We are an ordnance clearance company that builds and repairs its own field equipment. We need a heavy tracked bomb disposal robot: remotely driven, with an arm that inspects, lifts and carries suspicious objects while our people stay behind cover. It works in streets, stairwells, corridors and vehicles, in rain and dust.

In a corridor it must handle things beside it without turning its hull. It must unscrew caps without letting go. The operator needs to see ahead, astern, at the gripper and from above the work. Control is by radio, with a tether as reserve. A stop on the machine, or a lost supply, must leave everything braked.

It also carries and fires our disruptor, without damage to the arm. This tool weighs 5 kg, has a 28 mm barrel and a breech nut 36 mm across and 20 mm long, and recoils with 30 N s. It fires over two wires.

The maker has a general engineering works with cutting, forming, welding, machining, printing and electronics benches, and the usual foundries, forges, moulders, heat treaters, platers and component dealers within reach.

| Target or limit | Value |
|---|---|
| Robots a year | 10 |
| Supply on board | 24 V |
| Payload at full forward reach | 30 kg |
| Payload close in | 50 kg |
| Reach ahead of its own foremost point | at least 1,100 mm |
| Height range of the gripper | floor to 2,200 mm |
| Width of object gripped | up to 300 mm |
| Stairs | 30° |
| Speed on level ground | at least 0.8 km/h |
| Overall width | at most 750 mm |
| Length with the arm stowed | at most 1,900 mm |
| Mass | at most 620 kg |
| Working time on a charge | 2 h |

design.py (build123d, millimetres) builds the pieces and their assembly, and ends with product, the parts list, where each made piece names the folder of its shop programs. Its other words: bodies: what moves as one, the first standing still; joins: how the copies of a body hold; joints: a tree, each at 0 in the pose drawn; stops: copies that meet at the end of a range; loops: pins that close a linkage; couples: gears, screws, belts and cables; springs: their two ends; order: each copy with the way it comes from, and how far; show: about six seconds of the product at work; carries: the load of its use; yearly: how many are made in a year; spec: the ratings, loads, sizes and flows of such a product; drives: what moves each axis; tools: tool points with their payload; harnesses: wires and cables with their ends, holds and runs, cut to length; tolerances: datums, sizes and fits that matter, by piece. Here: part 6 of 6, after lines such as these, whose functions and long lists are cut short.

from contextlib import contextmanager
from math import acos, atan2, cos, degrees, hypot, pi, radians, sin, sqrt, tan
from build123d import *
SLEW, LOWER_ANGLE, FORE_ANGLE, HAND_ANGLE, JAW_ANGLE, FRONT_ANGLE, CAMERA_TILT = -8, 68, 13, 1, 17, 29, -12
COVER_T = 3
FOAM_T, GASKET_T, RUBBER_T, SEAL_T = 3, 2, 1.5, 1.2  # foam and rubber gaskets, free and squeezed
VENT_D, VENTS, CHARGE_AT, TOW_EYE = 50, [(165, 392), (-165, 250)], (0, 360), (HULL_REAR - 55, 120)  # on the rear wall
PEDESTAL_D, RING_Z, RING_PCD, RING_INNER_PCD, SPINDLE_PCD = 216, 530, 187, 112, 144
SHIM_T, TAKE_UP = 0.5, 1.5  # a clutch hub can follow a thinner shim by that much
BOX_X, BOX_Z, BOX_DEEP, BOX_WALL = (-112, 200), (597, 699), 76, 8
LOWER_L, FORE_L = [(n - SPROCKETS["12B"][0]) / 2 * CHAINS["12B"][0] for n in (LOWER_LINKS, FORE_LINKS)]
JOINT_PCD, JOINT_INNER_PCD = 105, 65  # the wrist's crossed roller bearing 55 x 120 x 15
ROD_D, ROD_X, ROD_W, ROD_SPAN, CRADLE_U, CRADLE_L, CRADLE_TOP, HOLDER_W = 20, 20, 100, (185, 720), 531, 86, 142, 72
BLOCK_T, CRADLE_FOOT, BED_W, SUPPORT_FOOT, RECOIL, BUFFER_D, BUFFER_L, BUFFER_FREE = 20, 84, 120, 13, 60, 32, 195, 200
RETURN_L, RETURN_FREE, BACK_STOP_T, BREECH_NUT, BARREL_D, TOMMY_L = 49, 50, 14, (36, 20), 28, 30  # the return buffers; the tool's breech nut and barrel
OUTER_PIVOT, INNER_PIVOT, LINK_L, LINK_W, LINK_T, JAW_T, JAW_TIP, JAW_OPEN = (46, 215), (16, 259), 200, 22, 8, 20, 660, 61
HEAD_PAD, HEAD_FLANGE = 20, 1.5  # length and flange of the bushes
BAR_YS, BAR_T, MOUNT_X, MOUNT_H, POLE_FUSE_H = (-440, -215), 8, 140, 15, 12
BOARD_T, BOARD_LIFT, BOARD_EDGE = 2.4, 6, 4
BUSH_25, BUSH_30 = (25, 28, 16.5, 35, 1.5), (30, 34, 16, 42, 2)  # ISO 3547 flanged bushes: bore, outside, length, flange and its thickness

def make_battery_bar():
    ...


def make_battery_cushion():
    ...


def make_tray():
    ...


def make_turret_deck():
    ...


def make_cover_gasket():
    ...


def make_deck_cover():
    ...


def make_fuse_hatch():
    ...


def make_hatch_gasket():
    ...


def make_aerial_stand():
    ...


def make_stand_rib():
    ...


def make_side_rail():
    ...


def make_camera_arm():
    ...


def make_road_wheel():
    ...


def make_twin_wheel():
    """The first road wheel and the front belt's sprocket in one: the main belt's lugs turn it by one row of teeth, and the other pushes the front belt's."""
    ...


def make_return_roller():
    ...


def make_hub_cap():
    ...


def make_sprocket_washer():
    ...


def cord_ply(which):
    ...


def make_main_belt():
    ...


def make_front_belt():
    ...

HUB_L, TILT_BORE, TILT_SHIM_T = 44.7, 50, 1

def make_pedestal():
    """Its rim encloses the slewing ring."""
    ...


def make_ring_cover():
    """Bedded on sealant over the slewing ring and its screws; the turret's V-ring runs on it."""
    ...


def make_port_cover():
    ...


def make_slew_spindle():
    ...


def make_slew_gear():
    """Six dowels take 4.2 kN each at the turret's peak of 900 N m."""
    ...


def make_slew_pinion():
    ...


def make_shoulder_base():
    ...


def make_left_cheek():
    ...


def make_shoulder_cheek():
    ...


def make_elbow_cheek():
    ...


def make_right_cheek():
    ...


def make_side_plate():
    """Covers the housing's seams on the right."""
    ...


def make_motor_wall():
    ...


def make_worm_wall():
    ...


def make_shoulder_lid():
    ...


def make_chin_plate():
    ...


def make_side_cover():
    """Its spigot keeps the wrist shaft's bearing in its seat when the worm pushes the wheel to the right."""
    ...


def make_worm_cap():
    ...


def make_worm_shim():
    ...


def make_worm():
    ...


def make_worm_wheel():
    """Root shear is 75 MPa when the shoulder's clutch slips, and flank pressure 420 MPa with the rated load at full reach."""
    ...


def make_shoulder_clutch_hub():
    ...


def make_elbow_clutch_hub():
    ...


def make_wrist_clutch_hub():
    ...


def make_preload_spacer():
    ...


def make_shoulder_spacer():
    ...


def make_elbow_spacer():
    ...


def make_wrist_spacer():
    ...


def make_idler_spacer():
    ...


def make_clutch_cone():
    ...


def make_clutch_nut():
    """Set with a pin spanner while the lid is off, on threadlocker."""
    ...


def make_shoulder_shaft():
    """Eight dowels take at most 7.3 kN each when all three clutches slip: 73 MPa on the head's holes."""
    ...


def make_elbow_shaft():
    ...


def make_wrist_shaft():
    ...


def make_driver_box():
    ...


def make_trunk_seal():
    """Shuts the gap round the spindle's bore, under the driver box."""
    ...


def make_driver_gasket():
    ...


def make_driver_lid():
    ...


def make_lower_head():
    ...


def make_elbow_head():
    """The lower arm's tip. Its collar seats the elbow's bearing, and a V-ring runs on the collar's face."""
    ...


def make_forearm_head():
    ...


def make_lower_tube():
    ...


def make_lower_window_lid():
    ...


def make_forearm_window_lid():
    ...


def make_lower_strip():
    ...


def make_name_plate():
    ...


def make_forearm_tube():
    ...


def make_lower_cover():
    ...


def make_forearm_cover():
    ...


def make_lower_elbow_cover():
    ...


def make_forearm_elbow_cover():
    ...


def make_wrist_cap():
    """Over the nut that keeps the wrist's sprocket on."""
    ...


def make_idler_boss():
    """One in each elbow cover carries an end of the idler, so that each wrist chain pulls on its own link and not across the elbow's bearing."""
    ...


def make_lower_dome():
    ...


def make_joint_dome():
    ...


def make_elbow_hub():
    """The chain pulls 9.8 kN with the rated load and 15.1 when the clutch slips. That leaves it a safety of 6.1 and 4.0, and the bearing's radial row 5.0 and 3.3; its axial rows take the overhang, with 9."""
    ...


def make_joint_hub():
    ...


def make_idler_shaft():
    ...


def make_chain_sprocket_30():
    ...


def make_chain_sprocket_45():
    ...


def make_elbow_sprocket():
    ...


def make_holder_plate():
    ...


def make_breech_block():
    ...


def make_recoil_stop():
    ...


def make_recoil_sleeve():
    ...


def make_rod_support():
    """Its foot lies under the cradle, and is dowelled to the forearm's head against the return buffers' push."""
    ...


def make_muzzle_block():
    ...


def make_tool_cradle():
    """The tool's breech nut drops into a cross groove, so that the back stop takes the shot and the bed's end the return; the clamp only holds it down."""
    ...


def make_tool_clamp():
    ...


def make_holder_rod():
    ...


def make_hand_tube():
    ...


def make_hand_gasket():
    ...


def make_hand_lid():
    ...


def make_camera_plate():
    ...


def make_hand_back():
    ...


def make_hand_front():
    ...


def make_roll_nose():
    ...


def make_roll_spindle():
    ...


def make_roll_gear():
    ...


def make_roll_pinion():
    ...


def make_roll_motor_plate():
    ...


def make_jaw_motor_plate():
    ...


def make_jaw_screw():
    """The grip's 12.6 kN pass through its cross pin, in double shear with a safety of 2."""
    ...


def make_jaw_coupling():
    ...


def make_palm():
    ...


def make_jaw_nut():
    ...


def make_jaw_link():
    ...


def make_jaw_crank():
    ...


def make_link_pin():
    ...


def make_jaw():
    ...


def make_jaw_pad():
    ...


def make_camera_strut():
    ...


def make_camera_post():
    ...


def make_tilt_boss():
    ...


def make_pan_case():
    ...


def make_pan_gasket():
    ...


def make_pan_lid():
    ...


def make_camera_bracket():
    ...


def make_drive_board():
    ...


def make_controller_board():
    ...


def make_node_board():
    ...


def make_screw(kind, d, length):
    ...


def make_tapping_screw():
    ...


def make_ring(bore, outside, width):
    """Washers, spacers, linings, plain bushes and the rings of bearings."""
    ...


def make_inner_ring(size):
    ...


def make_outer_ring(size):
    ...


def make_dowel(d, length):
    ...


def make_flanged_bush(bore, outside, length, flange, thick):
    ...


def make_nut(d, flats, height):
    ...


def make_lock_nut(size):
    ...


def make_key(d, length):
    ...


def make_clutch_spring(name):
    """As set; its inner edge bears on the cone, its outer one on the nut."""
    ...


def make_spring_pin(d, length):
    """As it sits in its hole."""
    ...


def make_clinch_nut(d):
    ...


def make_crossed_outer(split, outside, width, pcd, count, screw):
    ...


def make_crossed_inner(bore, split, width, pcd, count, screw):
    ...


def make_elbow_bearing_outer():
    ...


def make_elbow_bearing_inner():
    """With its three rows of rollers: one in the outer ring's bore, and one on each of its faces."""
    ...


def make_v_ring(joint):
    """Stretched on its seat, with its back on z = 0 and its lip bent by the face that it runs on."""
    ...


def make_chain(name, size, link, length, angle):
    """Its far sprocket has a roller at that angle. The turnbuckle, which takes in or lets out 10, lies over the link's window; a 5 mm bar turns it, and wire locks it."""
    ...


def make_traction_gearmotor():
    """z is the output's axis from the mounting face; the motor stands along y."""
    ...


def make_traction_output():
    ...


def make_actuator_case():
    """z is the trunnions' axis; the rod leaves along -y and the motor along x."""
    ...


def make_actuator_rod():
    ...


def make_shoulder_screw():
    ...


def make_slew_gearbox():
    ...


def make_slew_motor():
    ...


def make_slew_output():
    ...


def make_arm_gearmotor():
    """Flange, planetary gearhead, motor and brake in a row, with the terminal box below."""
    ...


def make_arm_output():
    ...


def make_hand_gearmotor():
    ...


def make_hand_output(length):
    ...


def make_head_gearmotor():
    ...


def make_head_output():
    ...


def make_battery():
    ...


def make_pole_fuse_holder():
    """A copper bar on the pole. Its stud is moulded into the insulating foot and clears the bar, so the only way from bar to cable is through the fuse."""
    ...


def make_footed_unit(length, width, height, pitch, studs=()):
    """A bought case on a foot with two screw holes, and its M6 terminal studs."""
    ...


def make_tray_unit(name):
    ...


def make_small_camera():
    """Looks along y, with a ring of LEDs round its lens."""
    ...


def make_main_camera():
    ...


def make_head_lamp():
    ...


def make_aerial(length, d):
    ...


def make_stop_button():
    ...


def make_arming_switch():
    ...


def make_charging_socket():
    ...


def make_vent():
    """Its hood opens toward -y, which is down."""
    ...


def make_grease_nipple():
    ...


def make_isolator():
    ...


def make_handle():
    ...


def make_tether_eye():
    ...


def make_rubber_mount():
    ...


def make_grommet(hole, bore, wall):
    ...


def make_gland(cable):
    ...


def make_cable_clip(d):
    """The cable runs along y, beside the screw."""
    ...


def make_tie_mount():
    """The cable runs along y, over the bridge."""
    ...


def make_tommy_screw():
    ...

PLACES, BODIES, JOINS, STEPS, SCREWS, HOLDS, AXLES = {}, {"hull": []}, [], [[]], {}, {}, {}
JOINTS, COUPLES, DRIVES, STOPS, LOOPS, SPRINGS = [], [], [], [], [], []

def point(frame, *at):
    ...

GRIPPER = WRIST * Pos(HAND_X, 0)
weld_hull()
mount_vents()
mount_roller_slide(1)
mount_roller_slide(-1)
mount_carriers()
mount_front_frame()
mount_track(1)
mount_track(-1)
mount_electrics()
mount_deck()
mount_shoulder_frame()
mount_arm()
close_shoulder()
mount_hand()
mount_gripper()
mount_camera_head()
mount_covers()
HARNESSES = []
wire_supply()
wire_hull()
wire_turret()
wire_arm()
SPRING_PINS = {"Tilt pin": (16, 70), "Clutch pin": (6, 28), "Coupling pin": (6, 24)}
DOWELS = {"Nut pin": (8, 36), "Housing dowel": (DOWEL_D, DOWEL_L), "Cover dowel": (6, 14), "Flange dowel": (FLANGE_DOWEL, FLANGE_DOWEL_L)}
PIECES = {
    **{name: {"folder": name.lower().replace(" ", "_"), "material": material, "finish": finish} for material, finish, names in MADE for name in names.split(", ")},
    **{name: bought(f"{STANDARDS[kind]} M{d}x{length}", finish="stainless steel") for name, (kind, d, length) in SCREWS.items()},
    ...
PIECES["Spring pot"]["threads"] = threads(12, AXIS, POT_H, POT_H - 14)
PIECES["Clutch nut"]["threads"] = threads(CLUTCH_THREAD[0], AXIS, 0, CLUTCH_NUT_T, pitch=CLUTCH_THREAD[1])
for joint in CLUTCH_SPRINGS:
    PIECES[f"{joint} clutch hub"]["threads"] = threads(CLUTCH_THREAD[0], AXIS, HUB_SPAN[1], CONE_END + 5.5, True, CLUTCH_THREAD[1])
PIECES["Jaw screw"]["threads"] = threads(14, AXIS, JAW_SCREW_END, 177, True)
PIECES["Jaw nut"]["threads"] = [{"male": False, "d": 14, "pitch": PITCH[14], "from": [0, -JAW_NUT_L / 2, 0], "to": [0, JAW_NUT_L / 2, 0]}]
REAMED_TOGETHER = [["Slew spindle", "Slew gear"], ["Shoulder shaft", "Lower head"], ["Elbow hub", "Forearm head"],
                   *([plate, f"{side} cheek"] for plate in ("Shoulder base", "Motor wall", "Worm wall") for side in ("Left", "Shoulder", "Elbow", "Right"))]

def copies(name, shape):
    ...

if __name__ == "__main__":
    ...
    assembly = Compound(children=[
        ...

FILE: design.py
        *copies("Sprocket washer", make_sprocket_washer()),  # Sprocket washer
        *copies("Twin wheel", make_twin_wheel()),  # Twin wheel
        *copies("Hub cap", make_hub_cap()),  # Hub cap
        *copies("Road wheel", make_road_wheel()),  # Road wheel
        *copies("Return roller", make_return_roller()),  # Return roller
        *copies("Front belt", make_front_belt()),  # Front belt
        *copies("Main belt", make_main_belt()),  # Main belt
        *copies("Battery bar", make_battery_bar()),  # Battery bar
        *copies("Battery cushion", make_battery_cushion()),  # Battery cushion
        *copies("Tray", make_tray()),  # Tray
        *copies("Drive board", make_drive_board()),  # Drive board
        *copies("Controller board", make_controller_board()),  # Controller board
        *copies("Turret deck", make_turret_deck()),  # Turret deck
        *copies("Pedestal", make_pedestal()),  # Pedestal
        *copies("Ring cover", make_ring_cover()),  # Ring cover
        *copies("Port cover", make_port_cover()),  # Port cover
        *copies("Slew spindle", make_slew_spindle()),  # Slew spindle
        *copies("Slew gear", make_slew_gear()),  # Slew gear
        *copies("Slew pinion", make_slew_pinion()),  # Slew pinion
        *copies("Camera arm", make_camera_arm()),  # Camera arm
        *copies("Shoulder base", make_shoulder_base()),  # Shoulder base
        *copies("Left cheek", make_left_cheek()),  # Left cheek
        *copies("Shoulder cheek", make_shoulder_cheek()),  # Shoulder cheek
        *copies("Elbow cheek", make_elbow_cheek()),  # Elbow cheek
        *copies("Right cheek", make_right_cheek()),  # Right cheek
        *copies("Shoulder clutch hub", make_shoulder_clutch_hub()),  # Shoulder clutch hub
        *copies("Worm wheel", make_worm_wheel()),  # Worm wheel
        *copies("Clutch cone", make_clutch_cone()),  # Clutch cone
        *copies("Clutch nut", make_clutch_nut()),  # Clutch nut
        *copies("Shoulder shaft", make_shoulder_shaft()),  # Shoulder shaft
        *copies("Preload spacer", make_preload_spacer()),  # Preload spacer
        *copies("Shoulder spacer", make_shoulder_spacer()),  # Shoulder spacer
        *copies("Lower tube", make_lower_tube()),  # Lower tube
        *copies("Lower head", make_lower_head()),  # Lower head
        *copies("Elbow head", make_elbow_head()),  # Elbow head
        *copies("Lower strip", make_lower_strip()),  # Lower strip
        *copies("Name plate", make_name_plate()),  # Name plate
        *copies("Elbow clutch hub", make_elbow_clutch_hub()),  # Elbow clutch hub
        *copies("Elbow shaft", make_elbow_shaft()),  # Elbow shaft
        *copies("Chain sprocket 45", make_chain_sprocket_45()),  # Chain sprocket 45
        *copies("Elbow sprocket", make_elbow_sprocket()),  # Elbow sprocket
        *copies("Elbow spacer", make_elbow_spacer()),  # Elbow spacer
        *copies("Wrist clutch hub", make_wrist_clutch_hub()),  # Wrist clutch hub
        *copies("Wrist shaft", make_wrist_shaft()),  # Wrist shaft
        *copies("Chain sprocket 30", make_chain_sprocket_30()),  # Chain sprocket 30
        *copies("Wrist spacer", make_wrist_spacer()),  # Wrist spacer
        *copies("Joint hub", make_joint_hub()),  # Joint hub
        *copies("Elbow hub", make_elbow_hub()),  # Elbow hub
        *copies("Forearm tube", make_forearm_tube()),  # Forearm tube
        *copies("Forearm head", make_forearm_head()),  # Forearm head
        *copies("Breech block", make_breech_block()),  # Breech block
        *copies("Recoil stop", make_recoil_stop()),  # Recoil stop
        *copies("Holder plate", make_holder_plate()),  # Holder plate
        *copies("Rod support", make_rod_support()),  # Rod support
        *copies("Tool cradle", make_tool_cradle()),  # Tool cradle
        *copies("Recoil sleeve", make_recoil_sleeve()),  # Recoil sleeve
        *copies("Holder rod", make_holder_rod()),  # Holder rod
        *copies("Muzzle block", make_muzzle_block()),  # Muzzle block
        *copies("Tool clamp", make_tool_clamp()),  # Tool clamp
        *copies("Hand tube", make_hand_tube()),  # Hand tube
        *copies("Idler shaft", make_idler_shaft()),  # Idler shaft
        *copies("Idler spacer", make_idler_spacer()),  # Idler spacer
        *copies("Lower cover", make_lower_cover()),  # Lower cover
        *copies("Joint dome", make_joint_dome()),  # Joint dome
        *copies("Lower dome", make_lower_dome()),  # Lower dome
        *copies("Wrist cap", make_wrist_cap()),  # Wrist cap
        *copies("Lower window lid", make_lower_window_lid()),  # Lower window lid
        *copies("Forearm window lid", make_forearm_window_lid()),  # Forearm window lid
        *copies("Lower elbow cover", make_lower_elbow_cover()),  # Lower elbow cover
        *copies("Idler boss", make_idler_boss()),  # Idler boss
        *copies("Forearm elbow cover", make_forearm_elbow_cover()),  # Forearm elbow cover
        *copies("Forearm cover", make_forearm_cover()),  # Forearm cover
        *copies("Motor wall", make_motor_wall()),  # Motor wall
        *copies("Worm", make_worm()),  # Worm
        *copies("Worm wall", make_worm_wall()),  # Worm wall
        *copies("Chin plate", make_chin_plate()),  # Chin plate
        *copies("Side cover", make_side_cover()),  # Side cover
        *copies("Side plate", make_side_plate()),  # Side plate
        *copies("Trunk seal", make_trunk_seal()),  # Trunk seal
        *copies("Driver box", make_driver_box()),  # Driver box
        *copies("Worm cap", make_worm_cap()),  # Worm cap
        *copies("Worm shim", make_worm_shim()),  # Worm shim
        *copies("Shoulder lid", make_shoulder_lid()),  # Shoulder lid
        *copies("Roll nose", make_roll_nose()),  # Roll nose
        *copies("Hand front", make_hand_front()),  # Hand front
        *copies("Roll spindle", make_roll_spindle()),  # Roll spindle
        *copies("Roll gear", make_roll_gear()),  # Roll gear
        *copies("Jaw screw", make_jaw_screw()),  # Jaw screw
        *copies("Jaw coupling", make_jaw_coupling()),  # Jaw coupling
        *copies("Roll motor plate", make_roll_motor_plate()),  # Roll motor plate
        *copies("Roll pinion", make_roll_pinion()),  # Roll pinion
        *copies("Jaw motor plate", make_jaw_motor_plate()),  # Jaw motor plate
        *copies("Camera plate", make_camera_plate()),  # Camera plate
        *copies("Palm", make_palm()),  # Palm
        *copies("Jaw nut", make_jaw_nut()),  # Jaw nut
        *copies("Jaw", make_jaw()),  # Jaw
        *copies("Jaw pad", make_jaw_pad()),  # Jaw pad
        *copies("Link pin", make_link_pin()),  # Link pin
        *copies("Jaw crank", make_jaw_crank()),  # Jaw crank
        *copies("Jaw link", make_jaw_link()),  # Jaw link
        *copies("Pan case", make_pan_case()),  # Pan case

        *copies("Node board", make_node_board()),  # Node board
        *copies("Camera post", make_camera_post()),  # Camera post
        *copies("Tilt boss", make_tilt_boss()),  # Tilt boss
        *copies("Camera bracket", make_camera_bracket()),  # Camera bracket
        *copies("Camera strut", make_camera_strut()),  # Camera strut
        *copies("Driver gasket", make_driver_gasket()),  # Driver gasket
        *copies("Driver lid", make_driver_lid()),  # Driver lid
        *copies("Hand back", make_hand_back()),  # Hand back
        *copies("Hand gasket", make_hand_gasket()),  # Hand gasket
        *copies("Hand lid", make_hand_lid()),  # Hand lid
        *copies("Pan gasket", make_pan_gasket()),  # Pan gasket
        *copies("Pan lid", make_pan_lid()),  # Pan lid
        *copies("Cover gasket", make_cover_gasket()),  # Cover gasket
        *copies("Deck cover", make_deck_cover()),  # Deck cover
        *copies("Aerial stand", make_aerial_stand()),  # Aerial stand
        *copies("Stand rib", make_stand_rib()),  # Stand rib
        *copies("Hatch gasket", make_hatch_gasket()),  # Hatch gasket
        *copies("Fuse hatch", make_fuse_hatch()),  # Fuse hatch
        *copies("Side rail", make_side_rail()),  # Side rail
        *copies("Tether eye", make_tether_eye()),  # Tether eye
        *copies("Thin nut M12", make_nut(12, 18, 6)),  # Thin nut M12
        *copies("Vent", make_vent()),  # Vent
        *copies("Vent nut", make_nut(VENT_D, 60, 7)),  # Vent nut
        *copies("Charging socket", make_charging_socket()),  # Charging socket
        *copies("Panel nut", make_nut(22, 27, 5)),  # Panel nut
        *copies("Disc spring", make_ring(8.4, 18, 2)),  # Disc spring
        *copies("Nut M6", make_nut(6, 10, 5.2)),  # Nut M6
        *copies("Carrier bush", make_flanged_bush(*BUSH_25)),  # Carrier bush
        *copies("Washer M8", make_ring(8.4, 30, 4)),  # Washer M8
        *copies("Tilt bush", make_flanged_bush(50, 56, 23, 68, 3)),  # Tilt bush
        *copies("Tilt pin", make_spring_pin(*SPRING_PINS["Tilt pin"])),  # Tilt pin
        *copies("Tilt shim", make_ring(50.1, 62, TILT_SHIM_T)),  # Tilt shim
        *copies("Tilt actuator", make_actuator_case()),  # Tilt actuator
        *copies("Tilt actuator rod", make_actuator_rod()),  # Tilt actuator rod
        *copies("Shoulder screw", make_shoulder_screw()),  # Shoulder screw
        *copies("Traction gearmotor", make_traction_gearmotor()),  # Traction gearmotor
        *copies("Traction output", make_traction_output()),  # Traction output
        *copies("Bearing 6008 inner", make_inner_ring("6008")),  # Bearing 6008 inner
        *copies("Bearing 6008 outer", make_outer_ring("6008")),  # Bearing 6008 outer
        *copies("Bearing 6208 inner", make_inner_ring("6208")),  # Bearing 6208 inner
        *copies("Bearing 6208 outer", make_outer_ring("6208")),  # Bearing 6208 outer
        *copies("Bearing 6205 inner", make_inner_ring("6205")),  # Bearing 6205 inner
        *copies("Bearing 6205 outer", make_outer_ring("6205")),  # Bearing 6205 outer
        *copies("Axle washer", make_ring(13, 30, 6)),  # Axle washer
        *copies("Front cord ply", cord_ply("front")),  # Front cord ply
        *copies("Main cord ply", cord_ply("main")),  # Main cord ply
        *copies("Battery", make_battery()),  # Battery
        *copies("Rubber mount", make_rubber_mount()),  # Rubber mount
        *copies("Main fuse", make_tray_unit("Main fuse")),  # Main fuse
        *copies("Contactor", make_tray_unit("Contactor")),  # Contactor
        *copies("Fuse block", make_tray_unit("Fuse block")),  # Fuse block
        *copies("Traction controller", make_tray_unit("Traction controller")),  # Traction controller
        *copies("Radio modem", make_tray_unit("Radio modem")),  # Radio modem
        *copies("Video transmitter", make_tray_unit("Video transmitter")),  # Video transmitter
        *copies("Board spacer", make_ring(3.2, 6, BOARD_LIFT)),  # Board spacer
        *copies("Tie mount", make_tie_mount()),  # Tie mount
        *copies("Gland 14.5", make_gland(14.5)),  # Gland 14.5
        *copies("Gland 4", make_gland(4)),  # Gland 4
        *copies("Gland 6.5", make_gland(6.5)),  # Gland 6.5
        *copies("Small camera", make_small_camera()),  # Small camera
        *copies("Tether socket", make_footed_unit(42, 50, 40, 56)),  # Tether socket
        *copies("Cable clip 11", make_cable_clip(11)),  # Cable clip 11
        *copies("Pole fuse", make_ring(8.4, 22, POLE_FUSE_H)),  # Pole fuse
        *copies("Pole fuse holder", make_pole_fuse_holder()),  # Pole fuse holder
        *copies("Nut M8", make_nut(8, 13, 6.8)),  # Nut M8
        *copies("Gland 8.5", make_gland(8.5)),  # Gland 8.5
        *copies("Slewing ring outer", make_crossed_outer(147.5, 210, 25, RING_PCD, 12, 8)),  # Slewing ring outer
        *copies("Slewing ring inner", make_crossed_inner(90, 147.5, 25, RING_INNER_PCD, 12, 8)),  # Slewing ring inner
        *copies("Slew gearbox", make_slew_gearbox()),  # Slew gearbox
        *copies("Slew output", make_slew_output()),  # Slew output
        *copies("Slew motor", make_slew_motor()),  # Slew motor
        *copies("Housing dowel", make_dowel(*DOWELS["Housing dowel"])),  # Housing dowel
        *copies("Flange dowel", make_dowel(*DOWELS["Flange dowel"])),  # Flange dowel
        *copies("Encoder reader", make_footed_unit(36, 7, 32.5, 48)),  # Encoder reader
        *copies("Encoder ring", make_ring(124, 134, 6)),  # Encoder ring
        *copies("Clutch pin", make_spring_pin(*SPRING_PINS["Clutch pin"])),  # Clutch pin
        *copies("Shoulder clutch spring", make_clutch_spring("Shoulder")),  # Shoulder clutch spring
        *copies("Felt seal", make_ring(108, 118, 5)),  # Felt seal
        *copies("Bearing 32012 inner", make_inner_ring("32012")),  # Bearing 32012 inner
        *copies("Bearing 32012 outer", make_outer_ring("32012")),  # Bearing 32012 outer
        *copies("Preload shim", make_ring(60.1, 75, SHIM_T)),  # Preload shim
        *copies("Shaft bush 45", make_flanged_bush(45, 50, 30, 58, 2)),  # Shaft bush 45
        *copies("Bearing 32011 inner", make_inner_ring("32011")),  # Bearing 32011 inner
        *copies("Bearing 32011 outer", make_outer_ring("32011")),  # Bearing 32011 outer
        *copies("Lock nut KM11", make_lock_nut("KM11")),  # Lock nut KM11
        *copies("Elbow clutch spring", make_clutch_spring("Elbow")),  # Elbow clutch spring
        *copies("Shaft bush 30", make_flanged_bush(*BUSH_30)),  # Shaft bush 30
        *copies("Thrust ring", make_ring(42.2, 62, 4.5)),  # Thrust ring
        *copies("Lock nut KM8", make_lock_nut("KM8")),  # Lock nut KM8
        *copies("Wrist clutch spring", make_clutch_spring("Wrist")),  # Wrist clutch spring
        *copies("Lock nut KM5", make_lock_nut("KM5")),  # Lock nut KM5
        *copies("Joint bearing outer", make_crossed_outer(85, 120, 15, JOINT_PCD, 8, 5)),  # Joint bearing outer
        *copies("Joint bearing inner", make_crossed_inner(55, 85, 15, JOINT_INNER_PCD, 8, 5)),  # Joint bearing inner
        *copies("Elbow bearing outer", make_elbow_bearing_outer()),  # Elbow bearing outer
        *copies("Elbow bearing inner", make_elbow_bearing_inner()),  # Elbow bearing inner
        *copies("Turret V-ring", make_v_ring("Turret")),  # Turret V-ring
        *copies("Elbow V-ring", make_v_ring("Elbow")),  # Elbow V-ring
        *copies("Wrist V-ring", make_v_ring("Wrist")),  # Wrist V-ring
        *copies("Cradle bush", make_ring(ROD_D + 0.04, ROD_D + 3, 25)),  # Cradle bush
        *copies("Recoil buffer", make_ring(ROD_D + 0.5, BUFFER_D, BUFFER_L)),  # Recoil buffer
        *copies("Return buffer", make_ring(ROD_D + 0.5, BUFFER_D, RETURN_L)),  # Return buffer
        *copies("Tommy screw", make_tommy_screw()),  # Tommy screw
        *copies("Nut M10", make_nut(10, 16, 8.4)),  # Nut M10
        *copies("Elbow chain", make_chain("Elbow", "16B", "Lower", LOWER_L, FORE_ANGLE - LOWER_ANGLE)),  # Elbow chain
        *copies("Lower wrist chain", make_chain("Lower wrist", "12B", "Lower", LOWER_L, HAND_ANGLE + 180 - LOWER_ANGLE)),  # Lower wrist chain
        *copies("Upper wrist chain", make_chain("Upper wrist", "12B", "Forearm", FORE_L, HAND_ANGLE - FORE_ANGLE)),  # Upper wrist chain
        *copies("Clinch nut M4", make_clinch_nut(4)),  # Clinch nut M4
        *copies("Cover dowel", make_dowel(*DOWELS["Cover dowel"])),  # Cover dowel
        *copies("Idler bush", make_flanged_bush(*BUSH_25)),  # Idler bush
        *copies("Bearing 32006 inner", make_inner_ring("32006")),  # Bearing 32006 inner
        *copies("Bearing 32006 outer", make_outer_ring("32006")),  # Bearing 32006 outer
        *copies("Box grommet", make_grommet(20, 9, BOX_WALL)),  # Box grommet
        *copies("Encoder grommet", make_grommet(9, 4, 5)),  # Encoder grommet
        *copies("Shoulder gearmotor", make_arm_gearmotor()),  # Shoulder gearmotor
        *copies("Shoulder output", make_arm_output()),  # Shoulder output
        *copies("Elbow gearmotor", make_arm_gearmotor()),  # Elbow gearmotor
        *copies("Elbow output", make_arm_output()),  # Elbow output
        *copies("Wrist gearmotor", make_arm_gearmotor()),  # Wrist gearmotor
        *copies("Wrist output", make_arm_output()),  # Wrist output
        *copies("Grease nipple", make_grease_nipple()),  # Grease nipple
        *copies("Screw bush", make_ring(12.03, 16, 12)),  # Screw bush
        *copies("Key 8x7x16", make_key(30, 16)),  # Key 8x7x16
        *copies("Lock nut KM6", make_lock_nut("KM6")),  # Lock nut KM6
        *copies("Thrust bearing seat", make_ring(13, 26, 4.5)),  # Thrust bearing seat
        *copies("Thrust bearing runner", make_ring(12, 25.6, 4.5)),  # Thrust bearing runner
        *copies("Coupling pin", make_spring_pin(*SPRING_PINS["Coupling pin"])),  # Coupling pin
        *copies("Short pillar", make_ring(5.3, 10, 25)),  # Short pillar
        *copies("Roll gearmotor", make_hand_gearmotor()),  # Roll gearmotor
        *copies("Roll output", make_hand_output(25)),  # Roll output
        *copies("Long pillar", make_ring(5.3, 10, 40)),  # Long pillar
        *copies("Jaw gearmotor", make_hand_gearmotor()),  # Jaw gearmotor
        *copies("Jaw output", make_hand_output(23)),  # Jaw output
        *copies("Nut pin", make_dowel(*DOWELS["Nut pin"])),  # Nut pin
        *copies("Pin washer", make_ring(5.3, 15, 1.2)),  # Pin washer
        *copies("Gland nut", make_nut(12, 15, 3)),  # Gland nut
        *copies("Head gearmotor", make_head_gearmotor()),  # Head gearmotor
        *copies("Head output", make_head_output()),  # Head output
        *copies("Head bush", make_flanged_bush(25, 28, HEAD_PAD + HEAD_FLANGE, 35, HEAD_FLANGE)),  # Head bush
        *copies("Tapping screw", make_tapping_screw()),  # Tapping screw
        *copies("Main camera", make_main_camera()),  # Main camera
        *copies("Head lamp", make_head_lamp()),  # Head lamp
        *copies("Tool socket", make_footed_unit(26, 16, 12, 36)),  # Tool socket
        *copies("Cable splitter", make_footed_unit(34, 50, 30, 46)),  # Cable splitter
        *copies("Cable clip 9", make_cable_clip(9)),  # Cable clip 9
        *copies("Cable clip 6.5", make_cable_clip(6.5)),  # Cable clip 6.5
        *copies("Gasket washer", make_ring(6.4, 12, GASKET_T)),  # Gasket washer
        *copies("Clinch nut M6", make_clinch_nut(6)),  # Clinch nut M6
        *copies("Cover grommet", make_grommet(7, 2.8, COVER_T)),  # Cover grommet
        *copies("Nut M5", make_nut(5, 8, 4.7)),  # Nut M5
        *copies("Control aerial", make_aerial(430, 4)),  # Control aerial
        *copies("Video aerial", make_aerial(220, 9)),  # Video aerial
        *copies("Stop button", make_stop_button()),  # Stop button
        *copies("Arming switch", make_arming_switch()),  # Arming switch
        *copies("Isolator", make_isolator()),  # Isolator
        *copies("Handle", make_handle()),  # Handle
        *copies("Cap screw M8x25", make_screw("Cap", 8, 25)),  # Cap screw M8x25
        *copies("Hexagon screw M6x60", make_screw("Hexagon", 6, 60)),  # Hexagon screw M6x60
        *copies("Hexagon screw M12x35", make_screw("Hexagon", 12, 35)),  # Hexagon screw M12x35
        *copies("Cap screw M8x16", make_screw("Cap", 8, 16)),  # Cap screw M8x16
        *copies("Cap screw M10x30", make_screw("Cap", 10, 30)),  # Cap screw M10x30
        *copies("Hexagon screw M6x50", make_screw("Hexagon", 6, 50)),  # Hexagon screw M6x50
        *copies("Cap screw M8x20", make_screw("Cap", 8, 20)),  # Cap screw M8x20
        *copies("Cap screw M10x25", make_screw("Cap", 10, 25)),  # Cap screw M10x25
        *copies("Hexagon screw M12x25", make_screw("Hexagon", 12, 25)),  # Hexagon screw M12x25
        *copies("Cap screw M5x14", make_screw("Cap", 5, 14)),  # Cap screw M5x14
        *copies("Button screw M8x20", make_screw("Button", 8, 20)),  # Button screw M8x20
        *copies("Cap screw M4x8", make_screw("Cap", 4, 8)),  # Cap screw M4x8
        *copies("Cap screw M3x12", make_screw("Cap", 3, 12)),  # Cap screw M3x12
        *copies("Cap screw M6x12", make_screw("Cap", 6, 12)),  # Cap screw M6x12
        *copies("Button screw M4x6", make_screw("Button", 4, 6)),  # Button screw M4x6
        *copies("Hexagon screw M8x12", make_screw("Hexagon", 8, 12)),  # Hexagon screw M8x12
        *copies("Hexagon screw M8x16", make_screw("Hexagon", 8, 16)),  # Hexagon screw M8x16
        *copies("Button screw M4x8", make_screw("Button", 4, 8)),  # Button screw M4x8
        *copies("Cap screw M8x100", make_screw("Cap", 8, 100)),  # Cap screw M8x100
        *copies("Countersunk screw M8x40", make_screw("Countersunk", 8, 40)),  # Countersunk screw M8x40
        *copies("Cap screw M8x30", make_screw("Cap", 8, 30)),  # Cap screw M8x30
        *copies("Cap screw M8x35", make_screw("Cap", 8, 35)),  # Cap screw M8x35
        *copies("Button screw M10x25", make_screw("Button", 10, 25)),  # Button screw M10x25
        *copies("Cap screw M6x20", make_screw("Cap", 6, 20)),  # Cap screw M6x20
        *copies("Cap screw M4x12", make_screw("Cap", 4, 12)),  # Cap screw M4x12
        *copies("Countersunk screw M10x40", make_screw("Countersunk", 10, 40)),  # Countersunk screw M10x40
        *copies("Countersunk screw M10x35", make_screw("Countersunk", 10, 35)),  # Countersunk screw M10x35
        *copies("Countersunk screw M8x18", make_screw("Countersunk", 8, 18)),  # Countersunk screw M8x18
        *copies("Countersunk screw M8x20", make_screw("Countersunk", 8, 20)),  # Countersunk screw M8x20
        *copies("Countersunk screw M8x25", make_screw("Countersunk", 8, 25)),  # Countersunk screw M8x25
        *copies("Cap screw M10x20", make_screw("Cap", 10, 20)),  # Cap screw M10x20
        *copies("Cap screw M5x20", make_screw("Cap", 5, 20)),  # Cap screw M5x20
        *copies("Countersunk screw M5x20", make_screw("Countersunk", 5, 20)),  # Countersunk screw M5x20
        *copies("Button screw M8x16", make_screw("Button", 8, 16)),  # Button screw M8x16
        *copies("Set screw M6x6", make_screw("Set", 6, 6)),  # Set screw M6x6
        *copies("Set screw M6x10", make_screw("Set", 6, 10)),  # Set screw M6x10
        *copies("Cap screw M8x14", make_screw("Cap", 8, 14)),  # Cap screw M8x14
        *copies("Hexagon screw M10x80", make_screw("Hexagon", 10, 80)),  # Hexagon screw M10x80
        *copies("Button screw M4x10", make_screw("Button", 4, 10)),  # Button screw M4x10
        *copies("Button screw M4x12", make_screw("Button", 4, 12)),  # Button screw M4x12
        *copies("Countersunk screw M8x35", make_screw("Countersunk", 8, 35)),  # Countersunk screw M8x35
        *copies("Button screw M5x12", make_screw("Button", 5, 12)),  # Button screw M5x12
        *copies("Cap screw M6x16", make_screw("Cap", 6, 16)),  # Cap screw M6x16
        *copies("Button screw M6x16", make_screw("Button", 6, 16)),  # Button screw M6x16
        *copies("Cap screw M5x35", make_screw("Cap", 5, 35)),  # Cap screw M5x35
        *copies("Countersunk screw M4x12", make_screw("Countersunk", 4, 12)),  # Countersunk screw M4x12
        *copies("Cap screw M5x90", make_screw("Cap", 5, 90)),  # Cap screw M5x90
        *copies("Set screw M4x6", make_screw("Set", 4, 6)),  # Set screw M4x6
        *copies("Button screw M5x10", make_screw("Button", 5, 10)),  # Button screw M5x10
        *copies("Countersunk screw M4x25", make_screw("Countersunk", 4, 25)),  # Countersunk screw M4x25
        *copies("Cap screw M6x30", make_screw("Cap", 6, 30)),  # Cap screw M6x30
        *copies("Cap screw M3x16", make_screw("Cap", 3, 16)),  # Cap screw M3x16
    ])

product = {
    "name": "Tracked bomb disposal robot",
    "yearly": 10,
    "pieces": PIECES,
    "bodies": BODIES,
    "joins": JOINS,
    "joints": JOINTS,
    "stops": STOPS,
    "loops": LOOPS,
    "couples": COUPLES,
    "springs": SPRINGS,
    "drives": DRIVES,
    "tools": [{"on": "Palm-1", "at": point(GRIPPER, 0, JAW_TIP - 60), "payload_kg": 30}],
    "carries": [{"on": ["Jaw-1", "Jaw-2"], "newtons": 300}],
    "tolerances": {"together": REAMED_TOGETHER},
    "harnesses": HARNESSES,
    "order": STEPS[0],
    "spec": {"grams": 550000, "size": [670, None, None], "volts": 24},
    "show": [
        {"move": {"right track": 360, "left track": 360, "front tracks": -25, "jaws": 15, "camera tilt": -20}, "seconds": 1.5},
        {"move": {"shoulder": -50, "elbow": -10, "wrist": 25, "camera tilt": 10}, "seconds": 1.5},
        {"move": {"jaws": 0}, "seconds": 0.7},
        {"move": {"shoulder": 60, "elbow": -60, "wrist": 0, "camera tilt": 0}, "seconds": 1.5},
        {"move": {"turret": -70, "roll": 90, "camera pan": 40, "front tracks": 25}, "seconds": 1.5},
        {"move": {"turret": 0, "shoulder": 0, "elbow": 0, "roll": 0, "camera pan": 0, "front tracks": 0, "right track": 0, "left track": 0}, "seconds": 1.5},
    ],
}
